We sell pool toys online. We need a small radio-controlled toy submarine with two swivelling thruster pods and a claw arm, to sell with a hand transmitter that we already buy. Leaks and parts broken in the post are the usual reasons for such toys coming back.

1. Volume is 100,000 boats a year. The aim is a factory cost of 9 US dollars a boat, without transmitter and cells.
2. It answers our transmitter, which sends an RX-2 type code on 49.86 MHz: ahead, astern, and turns both ways.
3. It runs on the surface or under water in freshwater pools, down to 0.9 m. When the signal stops, it comes up by itself.
4. It never rolls over, whatever the child does with the pods and the controls.
5. One set of ordinary household cells gives an hour of play. An adult changes them with a common screwdriver; a child can't reach them without a tool.
6. Packed, with the arm folded and any aerial wire coiled, the boat is no more than 240 mm long, 180 mm wide and 140 mm high. With its cells, and drained, it weighs no more than 350 g.
7. Everything that a child can grip takes the toy standards' pull of 70 N and twist of 0.45 N m without shedding a small or sharp piece. The arm is for posing and needn't lift anything.
8. In its retail box it survives drops of 1 m on to a hard floor, with nothing broken or loose inside.
9. Every boat can be shown to be dry and running before it is packed.

---

**Nearly weightless, and the right way up**

A boat that must dive on little thrust and surface by itself has to float by only a few grams. That settles the hull. If I seal it, its middle alone, about 95 × 56 × 65 mm, displaces 346 g, which is nearly the whole mass limit before pods and ends are counted. So the hull floods through slots, and only the electronics, the cells and the two motors sit in dry rooms. ABS is hardly denser than water, so the shells cost little buoyancy. It also moulds cheaply and takes cement, which polypropylene doesn't do well.

My first mass allowance is 260 g. Adding up the pieces gives more: shells and floats 79, dry unit and lid 44, cells 35, electronics 14, pods 84, arm 9, trim 32, about 297 g in all. I estimate the displacement at 305 g, which leaves 7 to 8 g, or 0.08 N. Moulded parts scatter by more than I'd like against that, so each boat is trimmed with stainless plates of about 3 g, five each in a bow and a stern bay. Cells and plates lie at the belly and three foam floats close under the deck. I estimate the greatest righting moment at 23 mN m.

**Pods: how far apart, and who tilts them**

The pods could be tilted by servos, or a third thruster could push the boat down. Either adds a drive, its control and more to seal, and the 9 dollar aim doesn't carry that. So the child sets the tilt by hand, with clicks at level and at 45 degrees either way, where the tilt ends. Two motors do the rest: both for straight travel, one for a turn. The shaft crosses the tilt axis, so thrust doesn't try to turn the pod.

Each pod holds a bought 130-size brushed motor, which drives the propeller directly. Motors in the hull would need a shaft through the tilt joint; this way only two wires pass it. The propeller is 24 mm across with a fine pitch of 8 mm. I expect 0.09 N from each on half-used cells and 0.15 N on fresh ones, 0.18 N at the most. I allow a fifth of that for the drag of the guard behind the propeller. At the 45 degree click, half-used cells then push down with 0.8 × 2 × 0.09 × sin 45° = 0.10 N against 0.08 N. That is just enough at half charge, and isn't shown for the weaker cells late in the hour; a click at 30 degrees would give only 0.07 N.

The worst case for rolling is one pod pushing up and one down. The brief's width would let me set the pods 139 mm apart, but upright they would then push with 0.18 N × 139 mm = 25 mN m, more than the boat rights. At 116 mm it is 21 mN m, which still isn't safe as the motors start: by 120 degrees of roll that push has done 44 mJ of work and righting has taken up only 35, so without the water's drag the boat rolls over. That is why the tilt ends at 45 degrees either way, which leaves 21 × sin 45° = 15 mN m.

Propeller and greased seal need 0.7 to 1.1 mN m; the motor is rated at 1.2 and stalls at 2.7. The motor's own bushes take the thrust. Behind each propeller a vane, held by two squeezed O-rings, can be set up to 38 degrees either way to trim the steering.

Past the vane, a small finger could reach the propeller from astern. The stalled motor pushes there with only 2.7 mN m / 12 mm = 0.23 N, but a spinning blade can hurt. So a guard of rings and spokes stands between propeller and vane, with 4.8 mm from ring to ring, too close for a finger. It is a piece of its own, cemented into the cage's end, because the cage is wider inside than at its bow end and couldn't leave its mould with bars across the stern. What it costs in thrust is to be tested.

**Three AAA cells and the rooms round them**

Three alkaline AAA cells give 4.5 V. Three AA cells would run longer, but with the same walls and seal their tray grows from 42.2 to about 54.2 mm, and the belly is 53 mm wide inside. I keep the slim belly for now, and the hour stays open.

The cells lie in a tray under a white cover. Two captive M2.5 screws in brass inserts draw it down, outside the sealing line, because screws cut into plastic would wear over many cell changes. The silicone gasket stands 0.6 mm proud of its groove and its lip leans toward the water. At 0.9 m the pressure is 8.8 kPa, which over 68.2 × 37.6 mm presses the lid on with 23 N. The tower's top is flat, so the boat lies steady on it while the cells are changed. The contacts' tabs are potted where they leave the well, so a drip there doesn't reach the receiver.

The tray closes the dry box, which holds one board: a 49.86 MHz detector, the decoder for the given code, two H-bridges, a resettable fuse and a latching switch. The switch is pressed from the deck by a plunger through an O-ring. Without a signal both bridges are off, and the boat rises. The aerial leaves through a silicone seal and takes a turn round a screw boss, which keeps a pull off its solder joint.

**What a child pulls on**

A blow-moulded hull would be cheap, but it has no bearings or bosses. I mould two 1.5 mm shells that part on the centre plane, so the pod bearings and screw wells lie along the draw. Five screws join them.

Each pod turns on a hollow trunnion, 10.4 mm across at its root. Inside the hull a notched ABS wheel is keyed on to it and held by a push-on clip, and an acetal wishbone clicks into the notches at an estimated 30 to 60 mN m. The motor leads pass through the trunnion, so the tilt needs stops. A solid dog on the pod meets a sector of the shell on 2.7 × 5.8 mm. A pull of 70 N at the vane's trailing edge, 58.5 mm from the axis, is 4.1 N m; at a mean radius of 8.35 mm that is 490 N, or 31 MPa. The same pull sideways bends the trunnion at its root with nearly 40 MPa, about where ABS yields. So the housing is polycarbonate, which yields at about 60 MPa but costs more. The sum leaves out the sharp corner at that root, which must get a fillet, and the bearing's mouth a chamfer to clear it. This is still the joint I trust least, and the housing's cemented seams must be tested.

A stiff claw would snap in the post or in a hand. Barrel, boom and claw are therefore one TPE moulding of 90 Shore A, which bends into line with a pull. It pinches the turret's eye, and that holds the pose. The turret turns against a squeezed O-ring.

**Tools, and proving each boat dry**

At 100,000 a year injection moulding pays for nearly every plastic piece. It asks for even walls and draft, and for slides in the motor housing, turret and boom. Housing, nose cap, bulkhead, guard, vane and detent wheel serve both sides, which saves moulds; propeller, cage, duct and detent spring are handed. Elastomer seals are compression moulded, contacts and trim plates stamped, and floats die-cut. Motors, screws, clips, O-rings, switch and connectors are bought.

Each pod is built from its bulkhead: motor pressed in, greased seal, cap, housing, lead seal, nose cap. It is leak-tested before it gets its propeller and, behind that, the guard. The tuned board is screwed under the tray and the box cemented on. The motor sockets stand out of a step in the box, so with the box in the port shell both plugs go in by hand, in plain view. The motors are run, then a small cover is cemented over the sockets and the box is leak-tested. Floats, arm and starboard shell follow, and the lid goes on last. The lead loops have slack for the tilt and for this assembly.

**Against the brief**

1. Cost: not costed. Hand-set tilt, direct drive and shared pieces serve it; the large number of moulds works against it. Pieces, moulds and assembly must be priced at 100,000 a year before release.
2. Transmitter: frequency and code match. Range, above all under water, is to be tested.
3. Diving to 0.9 m and surfacing: to be tested. If the boat stops diving late in the hour, finer trim plates must cut its spare buoyancy. The child chooses surface or dive by hand before launching, not by radio.
4. Rolling over: 15 against 23 mN m on estimates, so it should hold against a steady push, at a heel of about 40 degrees. As the motors start, that push swings the boat to about 92 degrees even without the water's drag, and it comes back. Reversing the motors in time with the roll swings it further, and only the water's drag resists that. To be tested; if it goes over, the righting moment must grow, as the ducts already pass too near the hull for the pods to move closer together.
5. An hour of play: to be tested. About 0.5 A for an hour is much to ask of AAA cells. If the test falls short, the belly must widen for AA cells, about 35 g heavier. Changing them with a screwdriver, and keeping a child out without one: met, by the lid's two captive cross-recessed screws.
6. Size: met, at 215 × 157 × 118 mm with the arm abeam and lowered, against 240 × 180 × 140. Mass: met on the estimate of 297 g against 350; the first boats are to be weighed.
7. Pull and twist: the tilt stop holds on paper, with 31 MPa against the 40 or so at which ABS yields. All else is to be tested, above all trunnion, push-on clip, turret, vane and ballast panel.
8. Drops: to be tested. The trim plates are clamped by screws, so none should rattle with five to a stack. A heavy boat that is trimmed with fewer needs a lower boss under the screw than the present 3.4 mm, and a screw shorter than the present 5 mm, which would meet the floor of its blind hole.
9. Proof before packing: pods and box have their leak tests, and the motors their run. The lid's gasket has no proof yet: trimming the finished boat in a tank wets it, but doesn't show a dry well at 0.9 m. A leak test of the closed lid at 8.8 kPa has to be worked out.

One trade-off remains. Pods and dry box are cemented for life, so a leaking one is replaced, not repaired.

The wider belly waits for the test of running time, and the model that follows doesn't have it.

design.py (build123d, millimetres) builds the pieces and their assembly, and ends with product, the parts list, where each made piece names the folder of its shop programs. Its other words: bodies: what moves as one, the first standing still; joins: how the copies of a body hold; joints: a tree, each at 0 in the pose drawn; after: joints that move first; holds_by: the pair that keeps a setting, or hand, or load; stops: copies that meet at the end of a range; followers: pushed along until they touch; springs: their two ends; cables: drawn only; order: each copy with the way it comes from, and how far; show: about six seconds of the product at work; bends: pressed aside as the other moves; in_place: wound, tied or threaded where it sits; yearly: how many are made in a year; spec: the ratings, loads, sizes and flows of such a product; turn: leaves its place by turning; drives: what moves each axis; tools: tool points with their payload; balances: it walks, flies, swims or balances. Part 1 of 3:

FILE: design.py
"""Radio-controlled toy submarine with two swivelling thruster pods and a claw arm, lying belly up.

X runs from bow to stern, Y to port, Z from deck to belly. The hull floods; cells, receiver and motors sit in sealed rooms.
"""
import math
from bisect import bisect
from functools import cache
from itertools import accumulate

from build123d import *


WALL = 1.5
DRAFT = math.tan(math.radians(0.6))  # ribs, bosses and bores
PLAY = 0.1

# Tapping screws: diameter, length, head diameter, head height
SCREW, SMALL_SCREW = (2.6, 8, 4.9, 2.16), (1.7, 6, 3.2, 1.41)
WEIGHT_SCREW = (2, 5, 6, 1.2)  # with a washer head
PILOT_R, CLEAR_R, HEAD_ROOM_R, BOSS_R = 1.05, 1.45, 2.6, 2.75
SMALL_PILOT_R, SMALL_CLEAR_R, SMALL_HEAD_ROOM_R = 0.68, 0.95, 1.75
FRICTION_RING, FRICTION_SQUEEZED = (5, 1.5), 1.2  # O-ring in the turret's pivot: bore, cord
WASHER = (3.2, 7, 0.5)  # ISO 7089 M3

# Hull, in a port and a starboard shell. Rows: x, lowest z, highest z, half width, then the upper quarter's fullness, side taper and top lean.
HULL_ROWS = [(-111, 39, 48, 2, 2, .3, .1), (-110, 38, 49, 10, 2.2, .3, .1), (-107, 37, 55, 18, 2.4, .25, .1), (-101, 35, 63, 26, 2.6, .2, .1),
             (-93, 33, 69, 32, 2.8, .2, .08), (-81, 31, 74, 36, 3.2, .2, .06), (-63, 30, 77, 37, 3.1, .22, .05), (-38, 30, 73, 37, 2.7, .2, .08),
             (0, 30, 70, 36, 2.3, .2, .1), (30, 30, 69, 34, 2.3, .2, .12), (55, 31, 68, 30, 2.3, .2, .18), (70, 32, 63, 26, 2.2, .22, .25),
             (85, 34, 57, 20, 2.2, .25, .3), (96, 36, 52, 15, 2.2, .3, .3), (102, 38, 49, 9, 2.2, .3, .3), (104, 39, 48, 2, 2.2, .3, .3)]
BELLY_ROWS = [(-62, 46, 66, 20, 4, .16, .04), (-56, 46, 77.5, 27.5, 7, .12, .04), (-42, 46, 78.8, 28, 10, .14, .04), (0, 46, 78.8, 28, 11, .14, .04),
              (36, 46, 78.8, 27.5, 11, .12, .04), (45, 46, 77.5, 27.5, 8, .12, .06), (54, 46, 68, 26, 5, .14, .1), (62, 46, 59, 23, 3.5, .16, .1), (67, 46, 54, 19, 3, .2, .1)]
DECK_ROWS = [(-97, 36, 46, 8, 2, .1, .1), (-90, 26, 46, 17, 2, .1, .1), (-78, 16, 46, 25, 2, .1, .1), (-55, 9, 46, 29, 2, .1, .1), (0, 7, 46, 30, 2, .1, .1),
             (40, 9, 46, 28, 2, .1, .1), (58, 11, 46, 24, 2, .1, .1), (68, 20, 46, 20, 2, .1, .1), (80, 33, 46, 14, 2, .1, .1), (84, 37, 46, 9, 2, .1, .1)]
TOWER_ROWS = [(-49, 13, 28, 6, 2, .1, .1), (-45, 4, 28, 11, 2, .1, .1), (-39, 0.3, 28, 14.5, 2, .1, .1), (-30, 0, 28, 15.5, 2, .1, .1), (-6, 0, 28, 15.5, 2, .1, .1),
              (0, 0.3, 28, 14.5, 2, .1, .1), (4.5, 4, 28, 11, 2, .1, .1), (7.5, 13, 28, 6, 2, .1, .1)]  # the boat lies on its flat top
# Each body: rows, the band at its widest (z from, z to, bulge), the lower quarter's fullness, taper and lean, number of sections
HULL_BODIES = [(HULL_ROWS, (40.5, 46.5, 1.2), (2.2, .3, .05), 30), (BELLY_ROWS, (48.5, 51.5, 0.2), (2, .1, .1), 22),
               (DECK_ROWS, (39.5, 42.5, 0.2), (4, .15, .05), 20), (TOWER_ROWS, (18, 21, 0.2), (11, .1, .02), 20)]
PAST = 1.5  # the bodies reach so far over the centre plane
OUTSIDE = 40  # a y that is clear of the hull
HULL_SCREWS = [(-68, 65.5, 9), (33, 23, 11), (76, 51, 5), (-84, 33, 8), (-23, 32, 11)]  # x, z, y of the joint face
WELL_R, WELL_FLOOR, WELL_SOCKET = 3.9, 1.5, 1.2
FLOOD_SLOTS = [(-81.5, 2.4, 9, 66, 80), (58, 3.2, 7, 58, 72), (65.5, 3.2, 7, 55, 70), (73, 3.2, 7, 56.5, 68)]  # x, width, half length, z from, z to
AIR_VENTS = [(-68, 2.4, 6, 5, 20), (-32, 2.4, 4, -1, 5), (-8, 2.4, 4, -1, 5), (46, 2.4, 6, 5, 16), (88, 2.4, 4, 30, 40)]
SIDE_VENT = (53, 25, 11, 2.4, 48)  # x, z, length, width, slant
STUDS, STUD_R = [(36, 17.5, 24), (42.5, 18, 23.4), (49, 17.5, 21.8), (55.5, 17, 19.6)], 1.5  # x, z, y of the head
DECK_RAIL = (-14, 24, 14.5, 16.5, 24)  # x from, x to, z from, z to, y of its edge
PANEL_LINES = [(-15, -15, 61, 73), (26, 26, 61, 73), (-7, -7, 62, 72), (12, 12, 62, 72), (-7, 12, 62, 62), (-7, 12, 72, 72),
               (-7.5, -7.5, 51, 57), (-4, 7, 53, 53), (-4, 7, 57, 57), (-4, -4, 53, 57), (7, 7, 53, 57), (9, 44, 55.3, 55.3), (-44, -44, 71.6, 74),
               (19, 19, 62, 72), (13.5, 13.5, 48.5, 55), (22.5, 22.5, 48.5, 55), (-21, -17, 49, 49), (-21, -17, 54, 54), (-17, -17, 49, 54)]  # x from, x to, z from, z to
CURVED_LINES = [[(-95.5, 62.5), (-89, 54.5), (-75, 49.5)], [(-87.5, 68), (-81.5, 64.5), (-76, 60)], [(31.5, 47.5), (36, 51.5), (41, 54.2)]]  # arcs through three places x, z
LINE_W, LINE_DEPTH = 0.7, 0.4

# Battery hatch
HATCH_SCREW_X, EAR_R, EAR_FLARE, EAR_Z, EAR_SEAT_Z, EAR_DROOP = 42.5, 5.3, 4, 75.2, 76.4, 2
HATCH_SCREW, HATCH_HOLE, WAIST_L = (2.5, 10, 5, 2.1), 2.7, 6  # ISO 7045 M2.5
WAIST_D, E_CLIP_D, E_CLIP_T = 1.9, 4.5, 0.5  # DIN 6799: it rides on the waist under the ear, and keeps the screw in the cover
INSERT_D, INSERT_L, INSERT_BOSS_R = 3.5, 4, 3.5  # brass insert M2.5
COVER_L, COVER_W, COVER_Z, SEAL_Z, ROOF_Z, SKIRT_Y, SKIRT_Z = 74.8, 43.4, 79, 76.5, 77.6, 23.4, 75
HUMP_FOOT, HUMP_TOP, HUMP_Z, HUMP_R, HUMP_WALL = (66, 38), (62.6, 34.6), 86, 2.5, 1.4
HUMP_VENT_Y, HUMP_VENT_W, HUMP_VENT_H = 14, 3, 0.8  # the air leaves the ballast room here
PANEL_L, PANEL_W, PANEL_T, PANEL_R, PANEL_GAP = 53, 28, 1.4, 1.5, 0.2
TONGUE_W, TONGUE_OUT, NAIL_SLOT, NOTCH_FROM, NOTCH_TO, NOTCH_IN = 9, 2.2, 1.5, 3.5, 12, 0.6  # the panel's tongue aft, and the notches in its bow edge
HINGE_Y, HINGE_W, HINGE_OUT, HINGE_IN, HINGE_T = 8, 5, 2.1, 2.2, 1.3  # two tabs under the frame's bow edge
LATCH_W, LATCH_T, LATCH_L, LATCH_BARB, LATCH_LEAD, LATCH_LAND = 4.5, 0.9, 6.2, 1, 0.8, 0.3  # its square face takes 0.8 of the catch; a blade in the slot presses it back
LATCH_PIT_DEPTH, CATCH_L, CATCH_RAMP = 0.9, 2.6, 3
LOCATOR_X, LOCATOR_L, LOCATOR_T, LOCATOR_H = 19, 4, 1, 1.2  # lugs under the panel, which keep it from sliding off the catch
WEIGHT, WEIGHT_X, WEIGHTS = (23, 26, 0.7), 12.3, {-1: 5, 1: 5}  # trim plates of 3.2 g in a bow and a stern bay, five in each
WEIGHT_HOLE, WEIGHT_BOSS_R, WEIGHT_BOSS_H, WEIGHT_PILOT_R, WEIGHT_PILOT_Z = 4.3, 2, 3.4, 0.8, 77  # a screw clamps each stack to the cover, so that the panel carries none of it
LEDGE_T, LEDGE_X, RIB_T = 1.5, 29.3, 1.2

# Battery tray, dry box and what they hold
CELL_D, CELL_L, CELL_PITCH, CELL_Z = 10.3, 44.3, 10.7, 72.05  # IEC LR03 (AAA)
WELL_L, WELL_W, WELL_Z = 50.6, 32.6, 66.9
RIBBON_W, RIBBON_T, RIBBON_BED = 8, 0.15, 0.2
TRAY_L, TRAY_W, TRAY_R, TRAY_FLANGE_Z, TRAY_WALL, SEAM_Z = 72.8, 42.2, 4, 73.1, 1.3, 68
GASKET_L, GASKET_W, GASKET_R, GROOVE_W, GROOVE_DEPTH = 68.2, 37.6, 3, 2.7, 2
GASKET_FOOT_W, GASKET_FOOT_H, GASKET_H = 2.9, 0.9, 2.6  # the foot grips the groove; the lip is bent down 0.6
CONTACT_T, CONTACT_H, CONTACT_W, CONTACT_SLOT, CONTACT_LIP, CONTACT_BARB, TAB_W, TAB_L = 0.5, 8.3, 9.1, 0.7, 0.9, 0.15, 1.4, 9.5
RIB_FRONT, RAMP_Z = 2, 74.4  # ramps on the slots' ribs lead a cell's pip past the contact's edge
DIMPLE_D, DIMPLE_H = 2.4, 0.9  # 0.6 behind the slots' lips: a cell's pip reaches it, its flat end doesn't
POT_FROM, POT_TO, POT_W, POT_DEPTH = 22.6, 25.9, 4.4, 2.8  # pocket of epoxy round each terminal's tab, under the well's floor
SPRING_D, SPRING_WIRE, SPRING_FREE = 6, 0.5, 8.5
SPRING_L = WELL_L - 2 * CONTACT_T - DIMPLE_H - CELL_L
BOX_Z, BOX_FLANGE_L, BOX_FLANGE_W, BOX_TONGUE, BOX_LIP, FORK_X, FORK_W = 47, 75, 44.6, 2, 1.8, 20, 10
BOARD_L, BOARD_W, BOARD_T, BOARD_Z, BOARD_POSTS, POST_R = 63, 33, 1.6, 60.2, (-19, 22.5), 1.9
WIRE_D, WIRE_PITCH, GLAND_X, GLAND_Y, ANTENNA_X, ANTENNA_EXIT_X = 1.3, 2.6, -28, 5.3, 28, 20.5
SOCKET, PLUG, PLUG_NOSE, MATED_H = (4.5, 5.9, 6), (4.5, 5.8), (3.4, 4.8, 4.7), 8  # JST PH, two poles: B2B-PH-K and PHR-2
PIN_W, PIN_PITCH, PIN_OFFSET, PIN_TAIL, PIN_GRIP = 0.5, 2, 0.55, 3.4, 0.1  # the plug's sprung contacts close on the pins
BUNG_R, ANTENNA_BUNG_R, BUNG_L, BUNG_LIP, WIRE_SQUEEZE = 3.2, 2, 5, 1, 0.1
BUNG_SQUEEZE, BUNG_RELIEF, BUNG_RIB = 0.42, 0.2, 1.4  # two ribs seal, and the rubber that they displace has room between them
PLUG_BORE_R, PLUG_SEAL_L, PLUG_SEAL_FLANGE_R, PLUG_SEAL_FLAT = 4, 3.5, 4.9, 4.3  # the plug passes this bore; the flange's flats pass the detent wheel's
STEP_X, STEP_Z = -14, 54.2  # the box is shallow over the board's low parts, and the motors' sockets stand out of it
WINDOW_R, WINDOW_RIM_T, WINDOW_RIM_H, PLUG_COVER_WALL = 4.4, 1, 1.5, 1.3
SWITCH_X, SWITCH_W, SWITCH_H, SWITCH_OUT, SWITCH_STEM, SWITCH_TRAVEL, SWITCH_PINS = 13, 8.5, 8.2, 12.5, 3.3, 2.5, (2.5, 5)
PLUNGER_R, PLUNGER_TIP_R, PLUNGER_HEAD_R, COLLAR_R, GLAND_RING_T = 2.1, 1.7, 3.3, 5, 1.2
PLUNGER_GAP = 0.7  # to the switch's stem: more than board, switch, posts and box stray together
SCAR_ROOM = 0.55  # round the sliding rims that carry a gate's scar
PLUNGER_SEAL, PLUNGER_SEAT_R, PLUNGER_GROOVE = (4, 1.5), 3.3, 1.9  # O-ring: bore, cord
BUTTON_CAP_R, BUTTON_CAP_H, BUTTON_BOSS, BUTTON_BOSS_R, OVERTRAVEL = 3.2, 7, (6.8, 10.4), 5, 1
RETURN_D, RETURN_WIRE, RETURN_FREE = 5.8, 0.5, 47  # the button's spring: 3.4 N against 1.8 N of drag in the O-ring
BUTTON_TRAVEL = PLUNGER_GAP + SWITCH_TRAVEL
SWITCH_TIP_Z = BOARD_Z - BOARD_T - SWITCH_OUT

# Closed-cell foam, as near the deck as it goes, so that the boat stays upright in roll and pitch under its pods' thrust
FLOAT_T, DECK_FLOAT, DECK_FLOAT_NOSE, SMALL_FLOAT = 12, (66, 38), (16, 34), (38, 20)
DECK_FLOAT_X, DECK_FLOAT_Z, TOWER_FLOAT_X, STERN_FLOAT_X, STERN_FLOAT_Z = -25, 15, -20, 49, 23

# Pods. A pod's own frame: origin where the tilt axis meets the shaft, X aft along the shaft, Y outboard.
POD_X, POD_Y, POD_Z = -41, 58, 53
PORT_TILT, STARBOARD_TILT, TILT_RANGE = -4, 3, 45  # with more tilt, the motors' start could roll the boat over
HOUSING_R, HOUSING_FRONT, HOUSING_REAR, HOUSING_LIP_R, HOUSING_BORE_R, SPIGOT_R, SPIGOT_X = 14, -19.5, 14.5, 11, 12.25, 12.5, 9
NOSE_X, NOSE_TIP_R, NOSE_BASE_R = -30.5, 5.5, 12.6
LAMP_R, LAMP_Y, LAMP_FROM, LAMP_TO = 2.7, 17.8, -5, 7
ROOT_R, ROOT_NECK_R, ROOT_Y, ROOT_RECESS_R, ROOT_BLEND, THRUST_Y = 12, 11, 17, 9.8, 1.5, 14.5
TRUNNION_R, TRUNNION_END_R, TRUNNION_FLAT, TRUNNION_BORE_R = 5.2, 5, 4.4, 2.4
BEARING_R, BEARING_Y = 6.7, 25.7
# Tilt stop: a dog of the pod runs in a groove round the bearing, and meets a sector of the shell on 2.7 x 5.8 mm.
# 70 N on the duct (3.4 N m) press it with 26 MPa; the dog is left solid, and bears 5 N m
STOP_R, STOP_FLOOR_Y, STOP_GAP, DOG_ANGLE = 9.7, 37.3, 0.3, 60
STOP_ANGLE, STOP_CORE_ANGLE, STOP_CORE_W = 360 - 2 * TILT_RANGE - DOG_ANGLE, 170, 1.4
FAIRING_R, FAIRING_Y, FAIRING_FOOT_Y, FAIRING_ROOM_Y, FAIRING_ANGLE = 11.4, 40.5, 23, 35.8, 22  # the hull flares out to each pod's root
WHEEL_R, WHEEL_Y, WHEEL_T, CLICKS, NOTCH_R, NOTCH_DEPTH = 8, 20.5, 5, 8, 2.6, 0.6
WHEEL_LEAD, WHEEL_LEAD_R = 2, 6.6  # a cone that spreads the detent's noses as the wheel goes on
CLIP_D, CLIP_T, CLIP_H, CLIP_RIM, CLIP_PRONGS, CLIP_SEAT = 16, 0.3, 1.1, 1.4, 6, 2  # push-on clip for a 10 mm shaft, and the trunnion's length for it
DETENT_ARM_R, DETENT_T, DETENT_W, DETENT_NOSE_R, DETENT_PRELOAD = 9.3, 1.5, 2.6, 1.2, 0.4  # clicks over at 30 to 60 mN m
DETENT_SCREW, DETENT_SEAT_Y, DETENT_FACE_Y, DETENT_END_Y = (14.2, -2.5), 30.5, 29, 20.6  # the screw's well opens aft of the pod's root
DETENT_PAD_R, DETENT_PAD_Y = 3.9, 34.2
DETENT_PEG_X, DETENT_PEG_R, DETENT_PEG_L = 22, 1.2, 2.8  # clocks the spring against its screw's torque
TOOTH_W, TOOTH_L = 2.4, 1.2
MOTOR_D, MOTOR_FLATS, MOTOR_L, MOTOR_CAP, MOTOR_BOSS_D, MOTOR_BOSS_H, MOTOR_TAB_L, MOTOR_TAB_Z = 20, 15, 25, 5, 6, 1.6, 3, 7.6  # size 130
MOTOR_REAR_BOSS_D, MOTOR_REAR_BOSS_H = 10, 2
MOTOR_GRIP = 0.02  # a side: the front bearing's boss is pressed into the bulkhead, which centres the shaft in its seal
MOTOR_X, SHAFT_D, SHAFT_L = 17, 2, 16.5
SHAFT_END_L, SHAFT_END_R, KNURL_L, KNURL_R, KNURL_TEETH = 6, 0.78, 4.5, 0.88, 10  # the end is stepped down: a thimble as thick as the shaft covers the knurl while the seal goes on
GLAND_R, GLAND_END, SEAL_R, SEAL_X, SEAL_L, SEAL_CAP_R, SEAL_CAP_L = 9, 24.5, 3, 20, 2.8, 4, 1.5
SEAL_HEEL, SEAL_HEEL_R, SEAL_WALL, SEAL_RIM_SQUEEZE = 0.8, 1.4, 0.8, 0.25
SEAL_LIP_SQUEEZE, SEAL_LAND, SEAL_BEVEL = 0.25, 0.25, (0.3, 0.15)  # the bevel, along and across, keeps the mould's parting off the sealing land
PROP_R, PROP_FROM, PROP_TO, PROP_HUB_R, PROP_BORE, PROP_PITCH, BLADE_X, BLADE_W, BLADE_T, BLADES = 12, 25.5, 36, 3, 1.67, 8, 30, 9.2, 1.1, 3  # a fine pitch, for no more thrust than the boat rights
SLOT_FROM, SLOT_TO, SLOTS, SLOT_ANGLE, CAGE_KNEE_X, CAGE_R, CAGE_END = 18, 26, 12, 20, 22, 17.1, 37
GUARD_X, GUARD_SPOKE_W, GUARD_BORE_R, GUARD_RINGS = 34.8, 0.8, 2.4, [(1, 3.2), (8, 8.8), (13.6, 15.95)]  # gaps of 4.8, too close for a finger; the propeller's hub ends in the bore
DUCT_FROM, DUCT_TO, DUCT_R, DUCT_BORE_R, DUCT_EAR_R, DUCT_EAR_END = 34, 48.3, 19.3, 17.35, 8, 51.8
LUG_R, LUG_AT, LUG_ANGLE, LUG_FROM, LUG_TO = 2.7, 21, 35, 29, 40
KEY_W, KEY_TOP, KEY_NOTCH = 2.5, 18.2, 6
VANE_X, VANE_T, VANE_LEAD, VANE_TRAIL, VANE_H, VANE_TIP_H, VANE_PIN_R = 46, 1.4, 8, 12.5, 16.4, 10, 1.2
VANE_RING, VANE_RING_SQUEEZED = (2.5, 1), 0.8  # O-ring on each pin, between vane and duct: bore, cord
PORT_VANE, STARBOARD_VANE = -17, 23

# Claw arm. The turret's own frame: origin on the disc, X along the barrel, Y toward the boom.
ARM_X, PAD_Z, PAD_INNER_Z, PAD_R, DISC_R, DISC_T, NECK_W, FOOT_W, FOOT_L, FOOT_T = -60.5, 78.6, 74.2, 9.5, 12, 1.8, 12.4, 6, 2.4, 2.2
TURRET_TURN, BOOM_LIFT, SHOULDER_RANGE = -18, -11, (-30, 60)
BASE_R, BASE_T, POST_STEPS, PEG_R, PEG_L = 10, 2.4, [(5.6, 11.5), (4.4, 17), (3.6, 28)], 2.6, 5.5
STRUT = [(-4.8, 1), (-9.4, 1), (-10.6, 17.5, 1.5), (-8.8, 22, 3), (-2.5, 28), (-1.5, 26), (-7.2, 20.8, 2), (-8.3, 17.6, 0.5), (-4, 13.5), (-4, 10.5), (-4.8, 10.5)]
TURRET_BLOCK = (3, 9, 9, 15, 4.4)  # y from, y to, z from, z to, thickness
SHOULDER_Z, BARREL_R, BARREL_L = 31, 6.3, 13
EYE_R, EYE_T, EYE_PINCH, BLADE_HALF = 4.2, 6, 0.2, 2.7  # the post's eye and neck, which the barrel closes over and pinches
PIN_R, PIN_NECK_R, PIN_BARB, PIN_BARB_L, PIN_HEAD_R, PIN_HEAD_T = 2.2, 1.7, 0.45, 1.7, 3.5, 1.3
BOOM_R, BOOM_L, BOOM_BEND, FOREARM_R, FOREARM_L = 3.9, 31, 9, 3.3, 18
WRIST_R, WRIST_L, HUB_R, HUB_L, JAW_T = 2.6, 2.5, 4.8, 3, 4.4
JAW = [(4.6, 2.8), (6.2, 8.6, 0.8), (8.6, 8.6, 0.8), (14, 1, 0.8), (14, 0), (11.4, 0), (8, 5), (7, 2), (4.6, 1.2)]

SUB = Mode.SUBTRACT
UP = (Align.CENTER, Align.CENTER, Align.MIN)


def outline(points, plane=Plane.XY):
    """A face through corners (u, v), or (u, v, radius) where they are round."""
    face = Face(Wire.make_polygon([(p[0], p[1], 0) for p in points]))
    for u, v, radius in (p for p in points if len(p) > 2):
        face = face.fillet_2d(radius, [face.vertices().sort_by_distance((u, v, 0))[0]])
    return plane * (face if face.normal_at().Z > 0 else -face)


def oblong(length, width, radius, z):
    """A rectangle with round corners about the Z axis."""
    return outline([(sx * length / 2, sy * width / 2, radius) for sx, sy in ((1, 1), (-1, 1), (-1, -1), (1, -1))], Plane.XY.offset(z))


def block(x0, x1, y0, y1, z0, z1):
    return Solid.make_box(abs(x1 - x0), abs(y1 - y0), abs(z1 - z0), Plane((min(x0, x1), min(y0, y1), min(z0, z1))))


def rod(start, end, radius, grow=0.0):
    """A round bar from start to end, whose radius grows by this much a millimetre."""
    way = Vector(end) - Vector(start)
    plane = Plane(start, z_dir=way)
    return Solid.make_cone(radius, radius + grow * way.length, way.length, plane) if grow else Solid.make_cylinder(radius, way.length, plane)


def fin(x0, x1, z0, z1, tip, root=OUTSIDE):
    """A drafted rib along Y, of these sizes at its tip."""
    ends = [(tip, 0), (root, DRAFT * abs(root - tip))]
    return Solid.make_loft([Wire.make_polygon([(x0 - g, y, z0 - g), (x1 + g, y, z0 - g), (x1 + g, y, z1 + g), (x0 - g, y, z1 + g)]) for y, g in ends], ruled=True)


def groove(y0, y1, z0, z1, floor, depth):
    """A drafted pocket that opens toward -X, of these sizes at its floor."""
    ends = [(floor, 0), (floor - depth, 2 * DRAFT * depth)]
    return Solid.make_loft([outline([(y0 - g, z0 - g, 0.8 + g), (y1 + g, z0 - g, 0.8 + g), (y1 + g, z1 + g, 0.8 + g), (y0 - g, z1 + g, 0.8 + g)], Plane.YZ.offset(x)).outer_wire() for x, g in ends], ruled=True)


def polar(radius, degrees):
    return radius * math.cos(math.radians(degrees)), radius * math.sin(math.radians(degrees))


def sector(profile, angle, y, way):
    """A profile (r, y) turned about Y through this angle, evenly about +X. Its ends are radial at y, and are drafted along the way."""
    lean = Vector(DRAFT / math.sin(math.radians(angle / 2)), way, 0)
    fan = outline([(0, 0), *(polar(40, angle * k / 4) for k in (2, 1, -1, -2))], Plane.XZ.offset(-y))
    return (Solid.revolve(outline(profile), 360, Axis.Y).rotate(Axis.Y, 180) & Solid.extrude(fan.translate(lean * -15), lean * 30)).solid()


# ---------------------------------------------------------------- hull

def quarter(x, foot, crown, half, fullness, taper, lean):
    """A quarter of a hull section, from the side at height foot to the centre plane at height crown."""
    fine = []
    for k in range(201):
        r, s = (f(k * math.pi / 400) ** (2 / fullness) if 0 < k < 200 else round(f(k * math.pi / 400)) for f in (math.cos, math.sin))
        fine.append(Vector(x, (half + PAST) * r * (1 - taper * s) - PAST, foot + (crown - foot) * s * (1 - lean * r)))
    run = [0, *accumulate((b - a).length for a, b in zip(fine, fine[1:]))]
    spots = [(bisect(run, s := run[-1] * k / 10) - 1, s) for k in range(1, 10)]
    points = [fine[0], *(fine[i] + (fine[i + 1] - fine[i]) * ((s - run[i]) / (run[i + 1] - run[i])) for i, s in spots), fine[-1]]
    ways = [(b - a).normalized() * (run[-1] / 10) for a, b in (fine[:2], fine[-2:])]
    return Edge.make_spline(points, ways, parameters=list(range(11)), scale=False)


def even(rows, count):
    """Rows at even steps, on curves that pass through the given ones and never overshoot them."""
    steps = [math.dist(a[:4], b[:4]) for a, b in zip(rows, rows[1:])]
    rates = [[(v - u) / h for u, v in zip(a, b)] for a, b, h in zip(rows, rows[1:], steps)]
    slopes = [rates[0], *([2 * p * q / (p + q) if p * q > 0 else 0 for p, q in zip(a, b)] for a, b in zip(rates, rates[1:])), rates[-1]]
    out = []
    for i in range(count):
        s, k = i * sum(steps) / (count - 1), 0
        while k < len(steps) - 1 and s > steps[k]:
            s, k = s - steps[k], k + 1
        t, h = s / steps[k], steps[k]
        out.append([(1 + 2 * t) * (1 - t) ** 2 * a + t * (1 - t) ** 2 * h * p + t * t * (3 - 2 * t) * b + t * t * (t - 1) * h * q
                    for a, b, p, q in zip(rows[k], rows[k + 1], slopes[k], slopes[k + 1])])
    return out


def inward(rows, count, wall):
    """The rows of the room that leaves this wall all round."""
    fine, out = even(rows, 600), []
    for row in even(rows, count):
        x = rows[0][0] + wall + (row[0] - rows[0][0]) * (1 - 2 * wall / (rows[-1][0] - rows[0][0]))
        near = [(r, math.sqrt(max(wall ** 2 - (r[0] - x) ** 2, 0))) for r in fine if abs(r[0] - x) <= wall + 1e-6]
        out.append([x, max(r[1] + d for r, d in near), min(r[2] - d for r, d in near), min(r[3] - d for r, d in near), *row[4:]])
    return out


def hull_body(rows, band, lower, count, wall=0.0):
    """The port half of one of the hull's bodies; with a wall, of the room inside it."""
    low, high, bulge = band[0] + 0.7 * wall, band[1] - 0.7 * wall, band[2] * (1 - 0.4 * wall)
    sections = []
    for x, z0, z1, half, *upper in inward(rows, count, wall) if wall else even(rows, count):
        a, b = quarter(x, high, z1, half - bulge, *upper), quarter(x, low, z0, half - bulge, *lower)
        sections.append(Wire([a, Edge.make_line(a @ 1, b @ 1), b, Edge.make_three_point_arc(b @ 0, (x, half, (low + high) / 2), a @ 0)]))
    return Solid.make_loft(sections)


@cache
def hull_half(wall=0.0):
    """Hull, belly, deck and tower as one solid on the port side."""
    with BuildPart() as half:
        for body in HULL_BODIES:
            add(hull_body(*body, wall).cut(block(-150, 150, -10, 0, -20, 120)))
    return half.part.solid()


def fairing(wall=0.0):
    """The cone round a pod's bearing; with a wall, the room inside it."""
    slope, top = math.tan(math.radians(FAIRING_ANGLE)), FAIRING_ROOM_Y if wall else FAIRING_Y
    radius = FAIRING_R + slope * (FAIRING_Y - top) - wall * math.hypot(1, slope)
    return rod((POD_X, top, POD_Z), (POD_X, FAIRING_FOOT_Y - wall, POD_Z), radius, slope)


def pod_seat():
    """The fairing with the pod's bearing, the groove that the pod's dog runs in, and the cored sector that ends it."""
    end, floor, core = POD_Y - THRUST_Y - PLAY, STOP_FLOOR_Y, BEARING_R + 0.2
    stop = [(BEARING_R - 1, floor), (STOP_R + 1, floor), (STOP_R + 1, FAIRING_Y), (STOP_R + 0.03, FAIRING_Y), (STOP_R, end), (BEARING_R - 1, end)]
    pocket = [(core + 0.07, floor), (core + STOP_CORE_W - 0.07, floor), (core + STOP_CORE_W, end), (core, end)]
    ahead = Pos(POD_X, 0, POD_Z) * Rot(0, 180, 0)
    with BuildPart() as seat:
        add(fairing())
        add(rod((POD_X, floor, POD_Z), (POD_X, end, POD_Z), STOP_R + STOP_GAP, DRAFT), mode=SUB)
        add(rod((POD_X, end, POD_Z), (POD_X, BEARING_Y, POD_Z), BEARING_R, DRAFT))
        add(ahead * sector(stop, STOP_ANGLE, FAIRING_Y, 1))
        add(ahead * sector(pocket, STOP_CORE_ANGLE, FAIRING_Y, -1), mode=SUB)
    return seat.part.solid()


@cache
def hull_skin():
    """The outside of a shell: the lofts with the pod's bearing, the pads and the deck's fittings."""
    with BuildPart() as skin:
        add(hull_half())
        add(pod_seat())
        x, z = POD_X + DETENT_SCREW[0], POD_Z + DETENT_SCREW[1]
        add(rod((x, DETENT_PAD_Y, z), (x, DETENT_SEAT_Y, z), DETENT_PAD_R, 0.3))
        for x, z, up, radius in ((ARM_X, PAD_Z, -1, PAD_R), (SWITCH_X, BUTTON_BOSS[0], 1, BUTTON_BOSS_R)):  # seats of the arm's disc and the button
            pad = rod((x, 0, z), (x, 0, z + up * 4), radius)
            add(pad & fin(x - 12, x + 12, *sorted((z + up * 12 * DRAFT, z + up * 6)), 12, 0))
        for x, z, y in STUDS:
            revolve(outline([(x, y - 8), (x + STUD_R + 8 * DRAFT, y - 8), (x + STUD_R, y, 1), (x, y)], Plane.XY.offset(z)), Axis((x, 0, z), (0, 1, 0)))
        add(fin(*DECK_RAIL, 12))
    return skin.part.solid()


def screw_well(x, z, y):
    """On the starboard shell: the tube that leads a screw across to the port shell's boss, with a socket that centres on it."""
    return rod((x, -y - WELL_SOCKET, z), (x, OUTSIDE, z), WELL_R, DRAFT).cut(rod((x, -y, z), (x, -y - 2, z), BOSS_R + 0.07, 0.1))


@cache
def shell_ribs(starboard):
    """Bosses and ribs inside a shell."""
    ribs = [screw_well(*at) if starboard else rod((at[0], at[2], at[1]), (at[0], OUTSIDE, at[1]), BOSS_R, DRAFT) for at in HULL_SCREWS]
    x, z = POD_X + DETENT_SCREW[0], POD_Z + DETENT_SCREW[1]
    ribs.append(rod((POD_X, BEARING_Y, POD_Z), (POD_X, OUTSIDE, POD_Z), BEARING_R - 0.2, DRAFT))
    ribs += [fin(u - 0.5, u + 0.5, POD_Z - 17, POD_Z + 16, BEARING_Y + 0.5) for u in (POD_X - 4.5, POD_X + 4.5)]  # webs that brace the pod's bearing
    # sockets of the detent spring's boss and peg
    ribs.append(rod((x, DETENT_FACE_Y - WELL_SOCKET, z), (x, OUTSIDE, z), WELL_R, DRAFT).cut(rod((x, DETENT_FACE_Y, z), (x, DETENT_FACE_Y - 2, z), BOSS_R - 0.03, 0.1)))
    x, y = POD_X + DETENT_PEG_X, DETENT_END_Y + DETENT_W + 2 * PLAY
    ribs.append(rod((x, y, z), (x, OUTSIDE, z), DETENT_PEG_R + 1.1, DRAFT).cut(rod((x, y, z), (x, OUTSIDE, z), DETENT_PEG_R + 0.07, -DRAFT)))
    for x in (-FORK_X, FORK_X):  # forks that take the dry box's flange
        x0, x1, top, foot = x - FORK_W / 2, x + FORK_W / 2, SEAM_Z + BOX_LIP + PLAY, SEAM_Z - WALL - PLAY
        ribs += [fin(x0, x1, top, top + RIB_T, TRAY_W / 2 + 0.2), fin(x0, x1, foot - RIB_T, foot, TRAY_W / 2 - 0.8)]
    ribs.append(fin(ARM_X - 8.6, ARM_X + 8.6, PAD_INNER_Z, PAD_Z + 2, -1))
    ribs.append(fin(SWITCH_X - BUTTON_BOSS_R + 0.2, SWITCH_X + BUTTON_BOSS_R - 0.2, BUTTON_BOSS[0] - 2, BUTTON_BOSS[1], -1))
    for x, z, half in ((DECK_FLOAT_X - 15, DECK_FLOAT_Z, DECK_FLOAT[1] / 2), (DECK_FLOAT_X + 24, DECK_FLOAT_Z, DECK_FLOAT[1] / 2), (STERN_FLOAT_X, STERN_FLOAT_Z, SMALL_FLOAT[0] / 2)):
        low, high = z - 0.05, z + FLOAT_T + 0.05  # shelves that a float is glued between, and the web that it stops on
        ribs.append(fin(x - 5, x + 5, low - 1, low, half - 4).fuse(fin(x - 4, x + 4, high, high + 1, half - 3), fin(x - 0.5, x + 0.5, low - 0.5, high + 0.5, half + 0.05)))
    return ribs


def hatch_plan(grow=0.0):
    """The cover's flange with its two ears, seen from the belly."""
    x, y, r, tip = COVER_L / 2 + grow, COVER_W / 2 + grow, EAR_R + grow, HATCH_SCREW_X + EAR_R + grow
    end = [(x - 0.4, -y), (x, -r - 1.4, EAR_FLARE - grow), (tip, -r + 0.5, r - 0.7), (tip, r - 0.5, r - 0.7), (x, r + 1.4, EAR_FLARE - grow), (x - 0.4, y)]
    return end + [(-p[0], -p[1], *p[2:]) for p in end]


@cache
def shell_notches():
    """Openings that run out to the seam."""
    plan = hatch_plan(0.15)
    notches = [Solid.extrude(outline(plan, Plane.XY.offset(SKIRT_Z - 2.5)), (0, 0, 10)).cut(block(-60, 60, TRAY_W / 2 + 0.3, 30, 60, SKIRT_Z - 0.1)).solid(),
               fin(-plan[0][0], plan[0][0], SKIRT_Z - 0.1, HUMP_Z, 26, 19)]
    for x, width, half, z0, z1 in FLOOD_SLOTS + AIR_VENTS:
        r = width / 2
        notches.append(Solid.extrude(outline([(x - r - 0.15, -1), (x + r + 0.15, -1), (x + r, half, r - 0.1), (x - r, half, r - 0.1)], Plane.XY.offset(z0)), (0, 0, z1 - z0)))
    n = NECK_W / 2 + PLAY
    notches.append(fin(ARM_X - n, ARM_X + n, PAD_INNER_Z - 2, PAD_Z + 2, n, -1))
    notches.append(rod((SWITCH_X, 0, 0), (SWITCH_X, 0, BUTTON_BOSS[1] + 1), BUTTON_CAP_R + SCAR_ROOM))
    notches.append(rod((ANTENNA_EXIT_X, 0, 0), (ANTENNA_EXIT_X, 0, 14), WIRE_D))
    return notches


@cache
def shell_holes(starboard):
    """Bores, counterbores, the vent and the panel lines: all that is formed from outside."""
    holes = [rod((POD_X, BEARING_Y - 1, POD_Z), (POD_X, POD_Y - 10, POD_Z), TRUNNION_END_R + 0.13, DRAFT)]
    seats = [(POD_X + DETENT_SCREW[0], POD_Z + DETENT_SCREW[1], DETENT_FACE_Y)] + [(x, z, -y) for x, z, y in HULL_SCREWS if starboard]
    for x, z, y in seats:
        seat = y + WELL_FLOOR
        holes.append(rod((x, seat, z), (x, OUTSIDE, z), HEAD_ROOM_R, DRAFT).fuse(rod((x, y - 0.5, z), (x, seat + 1, z), CLEAR_R)))
    x, z, length, width, slant = SIDE_VENT
    with BuildPart() as vent:
        with BuildSketch(Plane.XZ.offset(-14)), Locations((x, z)):
            SlotOverall(length, width, rotation=slant)
        extrude(amount=-16, taper=-1)
    with BuildPart() as lines:
        for x0, x1, z0, z1 in PANEL_LINES:
            add(block(x0 - LINE_W / 2, x1 + LINE_W / 2, 20, OUTSIDE, z0 - LINE_W / 2, z1 + LINE_W / 2))
        with BuildSketch(Plane.XZ.offset(-10)):
            for places in CURVED_LINES:
                SlotArc(Edge.make_three_point_arc(*places), LINE_W)
        extrude(amount=10 - OUTSIDE)
        add(hull_half().translate((0, -LINE_DEPTH, 0)), mode=SUB)
    return holes + [vent.part.solid(), *lines.part.solids()]


@cache
def shell_pilots():
    """The screws' pilot holes core their bosses down to the wall."""
    return [(rod((x, y - 1, z), (x, OUTSIDE, z), PILOT_R + 0.04, -DRAFT) & hull_half(WALL).translate((0, -0.2, 0))).solid() for x, z, y in HULL_SCREWS]


@cache
def shell_room(starboard):
    return hull_half(WALL).fuse(fairing(WALL)).cut(*shell_ribs(starboard))


@cache
def shell(starboard):
    """Either shell, lying on the port side."""
    with BuildPart() as part:
        add(hull_skin())
        add(shell_room(starboard), mode=SUB)
        if starboard:
            add([screw_well(*at) & block(-150, 150, -30, 2, 0, 100) for at in HULL_SCREWS])
        else:
            add(shell_pilots(), mode=SUB)
        add(shell_notches(), mode=SUB)
        add(shell_holes(starboard), mode=SUB)
    return part.part


def make_port_shell():
    return shell(False)


def make_starboard_shell():
    return mirror(shell(True), Plane.XZ)


def deck_float_plan():
    """It narrows toward the bow, as the deck does."""
    x, y = DECK_FLOAT[0] / 2, DECK_FLOAT[1] / 2
    side = [(x, y, 3), (DECK_FLOAT_NOSE[0] - x, y, 10), (-x, DECK_FLOAT_NOSE[1] / 2, 3)]
    return side + [(u, -v, r) for u, v, r in side[::-1]]


def make_deck_float():
    with BuildPart() as part:
        extrude(outline(deck_float_plan()), FLOAT_T)
    return part.part


def make_small_float():
    with BuildPart() as part:
        extrude(oblong(*SMALL_FLOAT, 3, 0), FLOAT_T)
    return part.part


# ---------------------------------------------------------------- hatch

PANEL_Z, TONGUE_X = HUMP_Z - PANEL_T, PANEL_L / 2 + TONGUE_OUT
BAY_X, BAY_Y = WEIGHT_X + WEIGHT[0] / 2 + 2 * PLAY, WEIGHT[1] / 2 + 2 * PLAY
BARB_Z = PANEL_Z - LATCH_L + LATCH_LEAD + LATCH_LAND  # the square face of the latch's barb
WEIGHT_Y = CELL_PITCH / 2  # the stacks' screws stand over the valley between two cells


def hump(wall=0.0):
    """The raised frame on the cover; with a wall, the room inside it."""
    foot, top = ((length - 2 * wall, width - 2 * wall, HUMP_R - wall) for length, width in (HUMP_FOOT, HUMP_TOP))
    return Solid.make_loft([oblong(*foot, COVER_Z).outer_wire(), oblong(*top, HUMP_Z).outer_wire()])


def make_battery_cover():
    with BuildPart() as part:
        extrude(outline(hatch_plan(), Plane.XY.offset(EAR_Z)), COVER_Z - EAR_Z)
        extrude(outline([(COVER_L / 2, COVER_Z), (HATCH_SCREW_X + 7, COVER_Z - EAR_DROOP - 0.5), (HATCH_SCREW_X + 7, COVER_Z + 1)], Plane.XZ), 10, both=True, mode=SUB)
        for s in (1, -1):  # skirts that follow the belly
            extrude(outline([(s * 20, COVER_Z), (s * COVER_W / 2, COVER_Z), (s * SKIRT_Y, SKIRT_Z), (s * 20, SKIRT_Z)], Plane.YZ), COVER_L / 2 - 0.4, both=True)
        loft([oblong(TRAY_L + 0.5, TRAY_W + 1.2, TRAY_R, SKIRT_Z - 0.5), oblong(TRAY_L + 0.3, TRAY_W + 0.3, TRAY_R, SEAL_Z)], mode=SUB)
        for sx in (1, -1):
            add(block(sx * 30, sx * 40, -21, 21, SKIRT_Z - 1, SEAL_Z).cut(block(0, sx * 50, -9, 9, 0, 100)), mode=SUB)
        loft([oblong(WELL_L + 0.4, WELL_W + 0.4, 1, SEAL_Z), oblong(WELL_L, WELL_W, 1, ROOF_Z)], mode=SUB)  # room for the cells
        # The walls of the ballast bays carry the panel; cemented to the frame, they make the cover a box girder
        walls = [(0, s * (BAY_Y + LEDGE_T / 2), 2 * LEDGE_X, LEDGE_T) for s in (1, -1)] + [(s * (BAY_X + RIB_T / 2), 0, RIB_T, 8) for s in (1, -1)] + [(0, 0, RIB_T, 2 * BAY_Y + 1)]
        for x, y, length, width in walls:
            with BuildSketch(Plane.XY.offset(COVER_Z)), Locations((x, y)):
                Rectangle(length, width)
            extrude(amount=PANEL_Z - COVER_Z, taper=0.6)
        notch = [(LOCATOR_X - PLAY, PANEL_Z), (LOCATOR_X - PLAY, PANEL_Z - LOCATOR_H - 2 * PLAY), (LOCATOR_X + LOCATOR_L, PANEL_Z - LOCATOR_H - 2 * PLAY), (LOCATOR_X + LOCATOR_L + 0.5, PANEL_Z)]
        extrude(outline(notch, Plane.XZ), PANEL_W, both=True, mode=SUB)  # takes the panel's lugs
        with BuildSketch(Plane.XY.offset(COVER_Z)), Locations((BAY_X + RIB_T, 0)):  # room for the latch's tip
            Rectangle(TONGUE_X + NAIL_SLOT - BAY_X - RIB_T, LATCH_W + 1.2, align=(Align.MIN, Align.CENTER))
        extrude(amount=-LATCH_PIT_DEPTH, mode=SUB)
        for x in (WEIGHT_X, -WEIGHT_X):  # bosses of the trim plates, lower than the least stack; their pilots are blind
            top, foot = COVER_Z + WEIGHT_BOSS_H, WEIGHT_PILOT_Z - 1
            boss = [(0, foot), (WEIGHT_BOSS_R - 0.5, foot), (WEIGHT_BOSS_R + 0.1, ROOF_Z), (WEIGHT_BOSS_R + 0.04, COVER_Z), (WEIGHT_BOSS_R, top - 0.3), (WEIGHT_BOSS_R - 0.3, top), (0, top)]
            revolve(outline([(x + r, z) for r, z in boss], Plane.XZ.offset(-WEIGHT_Y)), Axis((x, WEIGHT_Y, 0), (0, 0, 1)))
            add(rod((x, WEIGHT_Y, top), (x, WEIGHT_Y, WEIGHT_PILOT_Z), WEIGHT_PILOT_R + 0.03, -DRAFT), mode=SUB)
        with BuildSketch(Plane.XY.offset(COVER_Z)):  # studs that locate the frame
            x, y = (size / 2 - HUMP_WALL - RIB_T / 2 - 0.25 for size in HUMP_FOOT)
            with GridLocations(2 * BAY_X, 2 * y, 2, 2):
                Rectangle(4, RIB_T)
            with GridLocations(2 * x, 2 * (HINGE_Y + 1), 2, 2):
                Rectangle(RIB_T, 3)
        extrude(amount=0.8)
        for x in (HATCH_SCREW_X, -HATCH_SCREW_X):
            add([rod((x, 0, EAR_SEAT_Z), (x, 0, HUMP_Z), HATCH_SCREW[2] / 2 + 2 * PLAY, DRAFT), rod((x, 0, 70), (x, 0, HUMP_Z), HATCH_HOLE / 2)], mode=SUB)
    return part.part


def nail_slot():
    """The frame's opening for the panel's tongue, down to the catch, whose face is the latch's lead-in."""
    x, end, catch = TONGUE_X + PANEL_GAP, TONGUE_X + NAIL_SLOT, BARB_Z + PLAY
    profile = [(PANEL_L / 2 - 0.6, catch), (x, catch), (x, catch + 0.5), (end, catch + CATCH_RAMP), (end + 0.05, HUMP_Z + 1), (PANEL_L / 2 - 1, HUMP_Z + 1)]
    half = TONGUE_W / 2 + PANEL_GAP
    flank = [(half - 0.3, catch), (half, PANEL_Z + PLAY), (half + 0.03, HUMP_Z + 1)]  # leans where the mould's halves shut on each other
    flanks = outline(flank + [(-y, z) for y, z in flank[::-1]], Plane.YZ)
    return (Solid.extrude(outline(profile, Plane.XZ.offset(-TONGUE_W)), (0, -2 * TONGUE_W, 0)) & Solid.extrude(flanks, (HUMP_FOOT[0], 0, 0))).solid()


def hump_vents():
    bow = -HUMP_FOOT[0] / 2
    return [block(bow, bow + 2 * HUMP_WALL, y - HUMP_VENT_W / 2, y + HUMP_VENT_W / 2, COVER_Z, COVER_Z + HUMP_VENT_H) for y in (HUMP_VENT_Y, -HUMP_VENT_Y)]


def make_ballast_frame():
    catch = nail_slot().bounding_box().min.Z
    with BuildPart() as part:
        add(hump())
        fillet(part.faces().sort_by(Axis.Z)[-1].edges(), 1.2)
        add(hump(HUMP_WALL) & block(-40, 40, -20, 20, COVER_Z, PANEL_Z + PLAY), mode=SUB)
        with BuildSketch(Plane.XY.offset(catch)), Locations((TONGUE_X + PANEL_GAP, 0)):  # the catch
            Rectangle(CATCH_L, TONGUE_W + 2.8, align=(Align.MIN, Align.CENTER))
        extrude(amount=PANEL_Z + 2 * PLAY - catch, taper=-0.6)
        extrude(oblong(PANEL_L + 2 * PANEL_GAP, PANEL_W + 2 * PANEL_GAP, PANEL_R + PANEL_GAP, PANEL_Z), 2, mode=SUB)
        add(nail_slot(), mode=SUB)
        add(hump_vents(), mode=SUB)
    return part.part


def make_ballast_panel():
    """The ballast room's door: hooked under the frame at its bow edge, located by two lugs, and latched aft."""
    bow, arm = -PANEL_L / 2, TONGUE_X - LATCH_T
    with BuildPart() as part:
        with BuildSketch(Plane.XY.offset(PANEL_Z)):
            RectangleRounded(PANEL_L, PANEL_W, PANEL_R)
            Rectangle(TONGUE_X, TONGUE_W, align=(Align.MIN, Align.CENTER))
            with Locations((bow, 0)), GridLocations(0, NOTCH_FROM + NOTCH_TO, 1, 2):
                Rectangle(2 * NOTCH_IN, NOTCH_TO - NOTCH_FROM, mode=SUB)
        extrude(amount=PANEL_T)
        low = PANEL_Z - HINGE_T
        tab = [(bow - HINGE_OUT, PANEL_Z), (bow - HINGE_OUT, low + 0.4), (bow - HINGE_OUT + 0.6, low), (bow + HINGE_IN - 0.8, low), (bow + HINGE_IN, PANEL_Z)]
        extrude([outline(tab, Plane.XZ.offset(s * HINGE_Y)) for s in (1, -1)], HINGE_W / 2, both=True)
        foot = PANEL_Z - LOCATOR_H
        locator = [(LOCATOR_X, PANEL_Z), (LOCATOR_X, foot + 0.5), (LOCATOR_X + 0.4, foot), (LOCATOR_X + LOCATOR_L - 0.5, foot), (LOCATOR_X + LOCATOR_L, PANEL_Z)]
        extrude([outline(locator, Plane.XZ.offset(s * (PANEL_W - LOCATOR_T) / 2)) for s in (1, -1)], LOCATOR_T / 2, both=True)
        tip = PANEL_Z - LATCH_L
        barb = TONGUE_X + LATCH_BARB
        latch = [(arm - 0.5, PANEL_Z), (arm - 0.06, PANEL_Z - 0.5), (arm, tip), (barb - LATCH_LEAD, tip), (barb, tip + LATCH_LEAD), (barb, BARB_Z), (TONGUE_X + 0.05, BARB_Z), (TONGUE_X, PANEL_Z)]
        extrude(outline(latch, Plane.XZ), LATCH_W / 2, both=True)
        flanks = [(-PANEL_W, HUMP_Z), (-PANEL_W, low), (-LATCH_W / 2, low), (0.05 - LATCH_W / 2, tip)]
        extrude(outline(flanks + [(-y, z) for y, z in flanks[::-1]], Plane.YZ), PANEL_L, both=True, mode=Mode.INTERSECT)
    return part.part


def make_trim_weight():
    with BuildPart() as part:
        extrude(oblong(*WEIGHT[:2], 2, 0), WEIGHT[2])
        with Locations((0, WEIGHT_Y)):
            Hole(WEIGHT_HOLE / 2)
    return part.part


def make_hatch_gasket():
    """Its lip leans out toward the water, which presses it on the cover; it closes with 12 N, so the cover stays flat."""
    w, h = GASKET_FOOT_W / 2, GASKET_FOOT_H
    section = [(0.4 - w, 0), (w - 0.4, 0), (w, 0.4), (w, h), (-0.1, h), (-0.1, h + 0.15), (0.75, GASKET_H - 0.35), (0.45, GASKET_H), (0, GASKET_H), (0.1 - w, h + 0.3), (-w, h), (-w, 0.4)]
    with BuildPart() as part:
        sweep(outline([(GASKET_L / 2 + u, z) for u, z in section], Plane.XZ), oblong(GASKET_L, GASKET_W, GASKET_R, 0).outer_wire())
    return part.part


# ---------------------------------------------------------------- dry room

TRAY_FLOOR_Z = WELL_Z - WALL
BOX_L, BOX_W = TRAY_L - 2.4, TRAY_W - 2.4
PLUG_Z = BOARD_Z - BOARD_T - MATED_H  # the back of a plug that is home


def potting_pocket(wall=0.0):
    """The stern terminal's pocket under the well's floor; with a wall, the boss round it, which rises to the tray's flange."""
    foot, top, grow = (TRAY_FLOOR_Z - POT_DEPTH, SEAL_Z - WALL, 0.15) if wall else (TRAY_FLOOR_Z - POT_DEPTH, TRAY_FLOOR_Z, -0.05)
    ends = [oblong(POT_TO - POT_FROM + 2 * g, POT_W + 2 * g, 0.6 + g, z).outer_wire() for g, z in ((wall, foot), (wall + grow, top))]
    return Solid.make_loft(ends).translate(((POT_FROM + POT_TO) / 2, -CELL_PITCH, 0))

def potting_room():
    """The pocket, and the slot by which the tab comes through the floor."""
    return potting_pocket().fuse(block(WELL_L / 2 - 1, WELL_L / 2, -CELL_PITCH - 1, -CELL_PITCH + 1, TRAY_FLOOR_Z, WELL_Z))


def make_battery_tray():
    with BuildPart() as part:
        loft([oblong(TRAY_L - 0.2, TRAY_W - 0.2, TRAY_R, SEAM_Z), oblong(TRAY_L, TRAY_W, TRAY_R, EAR_Z), oblong(TRAY_L, TRAY_W, TRAY_R, SEAL_Z)], ruled=True)
        inner = TRAY_L - 0.2 - 2 * TRAY_WALL, TRAY_W - 0.2 - 2 * TRAY_WALL
        loft([oblong(*inner, TRAY_R - 1, SEAM_Z), oblong(inner[0] - 0.15, inner[1] - 0.15, TRAY_R - 1, TRAY_FLANGE_Z)], mode=SUB)
        extrude(oblong(GASKET_L - GROOVE_W - 2 * TRAY_WALL, WELL_W - 1, 1, TRAY_FLANGE_Z), SEAL_Z - WALL - TRAY_FLANGE_Z, mode=SUB)
        outer = WELL_L + 2 * TRAY_WALL, WELL_W + 2 * TRAY_WALL
        loft([oblong(*outer, 2, TRAY_FLOOR_Z), oblong(outer[0] + 0.2, outer[1] + 0.2, 2, SEAL_Z - WALL)])
        add([potting_pocket(1).rotate(Axis.Z, turn) for turn in (0, 180)])
        loft([oblong(WELL_L, WELL_W, 0.6, WELL_Z), oblong(WELL_L + 0.22, WELL_W + 0.22, 0.6, SEAL_Z)], mode=SUB)
        add(block(-RIBBON_W / 2 - 0.5, RIBBON_W / 2 + 0.5, -WELL_W / 2, WELL_W / 2, WELL_Z - RIBBON_BED, WELL_Z), mode=SUB)
        groove = oblong(GASKET_L + GROOVE_W, GASKET_W + GROOVE_W, GASKET_R + GROOVE_W / 2, SEAL_Z) - oblong(GASKET_L - GROOVE_W, GASKET_W - GROOVE_W, GASKET_R - GROOVE_W / 2, SEAL_Z)
        extrude(groove, GROOVE_DEPTH, dir=(0, 0, -1), mode=SUB)
        for s in (1, -1):
            # ear, with a web under it and the boss of an insert, which is set from the deck side and drawn against its shoulder
            x, foot = s * HATCH_SCREW_X, EAR_SEAT_Z - HATCH_SCREW[1]
            add(block(s * (TRAY_L / 2 - 0.8), x, -INSERT_BOSS_R + 0.2, INSERT_BOSS_R - 0.2, EAR_Z - 2.4, EAR_Z))
            gusset = [(TRAY_L / 2 - 0.8, -0.7), (HATCH_SCREW_X - 2, -0.7), (HATCH_SCREW_X - 2, 0.7), (TRAY_L / 2 - 0.8, 0.7)]
            extrude(outline([(s * u, v) for u, v in gusset], Plane.XY.offset(EAR_Z - 2)), SEAM_Z + BOX_LIP + 2.2 - EAR_Z, taper=0.6)
            add(rod((x, 0, foot), (x, 0, EAR_Z), INSERT_BOSS_R, DRAFT))
            add([rod((x, 0, foot), (x, 0, foot + INSERT_L), INSERT_D / 2), rod((x, 0, EAR_Z), (x, 0, foot), CLEAR_R - 0.05, DRAFT),
                 rod((x, 0, EAR_Z), (x, 0, EAR_Z - E_CLIP_T - 0.05), E_CLIP_D / 2 + 0.15)], mode=SUB)
            # ribs whose lips form the contacts' slots, and low ribs between the cells
            back, lip, front = WELL_L / 2 + 0.5, WELL_L / 2 - CONTACT_SLOT, WELL_L / 2 - RIB_FRONT
            side, wall, web, mid = CELL_PITCH + CONTACT_W / 2, WELL_W / 2 + 0.5, (CELL_PITCH - CONTACT_W) / 2, -CELL_PITCH / 2
            tee = [(back, -web), (back, web), (lip, web), (lip, web + CONTACT_LIP), (front, web + CONTACT_LIP), (front, -web - CONTACT_LIP), (lip, -web - CONTACT_LIP), (lip, -web)]
            corner = [(back, side), (back, wall), (front, wall), (front, side - CONTACT_LIP), (lip, side - CONTACT_LIP), (lip, side)]
            ramp = [(front, WELL_Z), (back, WELL_Z), (back, SEAL_Z), (WELL_L / 2 + PLAY, SEAL_Z), (front, RAMP_Z)]
            with BuildPart():
                for rib in ([(u, mid + v) for u, v in tee], corner, [(u, -v) for u, v in corner]):
                    extrude(outline([(s * u, s * v) for u, v in rib], Plane.XY.offset(WELL_Z)), SEAL_Z - WELL_Z, taper=0.5)
                extrude(outline([(s * u, z) for u, z in ramp], Plane.XZ), TRAY_W, both=True, mode=Mode.INTERSECT)
            add([block(k * (RIBBON_W / 2 + 1.5), k * 16, s * mid - 0.5, s * mid + 0.5, WELL_Z, WELL_Z + 2.4) for k in (1, -1)])
            add(potting_room().rotate(Axis.Z, 90 - 90 * s), mode=SUB)
        for x in BOARD_POSTS:
            add(rod((x, 0, BOARD_Z), (x, 0, TRAY_FLOOR_Z), POST_R, DRAFT))
            add(rod((x, 0, BOARD_Z), (x, 0, TRAY_FLOOR_Z), SMALL_PILOT_R + 0.03, -DRAFT), mode=SUB)
    return part.part


def make_terminal_potting():
    """Keeps drips and electrolyte in the well, out of the receiver's room."""
    with BuildPart() as part:
        add(potting_room())
        add(block(WELL_L / 2 - CONTACT_T, WELL_L / 2, -CELL_PITCH - TAB_W / 2, -CELL_PITCH + TAB_W / 2, BOARD_Z, WELL_Z), mode=SUB)
    return part.part


def make_cell_ribbon():
    """Glued to the starboard wall, it runs under the cells and lifts them out."""
    y, low, high = WELL_W / 2 - 0.02, WELL_Z - RIBBON_BED + 0.02, CELL_Z + CELL_D / 2 + 0.25
    way = [(-y, CELL_Z), (-y, low), (y, low), (y, high - 1), (y - 1, high), (2, high)]
    t = RIBBON_T
    back = [(2, high - t), (y - 1 - t / 2, high - t), (y - t, high - 1 - t / 2), (y - t, low + t), (t - y, low + t), (t - y, CELL_Z)]
    with BuildPart() as part:
        extrude(outline(way + back, Plane.YZ), RIBBON_W / 2, both=True)
    return part.part


def box_step(wall=0.0):
    """What the box lacks at its bow end; with a wall, what its room lacks."""
    profile = [(-BOX_L, BOX_Z - 1), (STEP_X + wall + 0.2, BOX_Z - 1), (STEP_X + wall, STEP_Z + wall, 0.8 + wall), (-BOX_L, STEP_Z + wall)]
    return Solid.extrude(outline(profile, Plane.XZ.offset(-BOX_W)), (0, -2 * BOX_W, 0))


def round_sockets(radius, z):
    """An oval that runs round both motor sockets at this radius."""
    with BuildSketch(Plane.XY.offset(z)) as oval, Locations((GLAND_X, 0)):
        SlotCenterToCenter(2 * GLAND_Y, 2 * radius, rotation=90)
    return oval.sketch


def seal_bore(x, y, radius, length):
    bore = [(0, BOX_Z), (radius + 0.4, BOX_Z), (radius + DRAFT * length, BOX_Z + 0.5), (radius, BOX_Z + length), (0, BOX_Z + length)]
    return Solid.revolve(outline(bore, Plane.XZ), 360, Axis.Z).translate((x, y, 0))
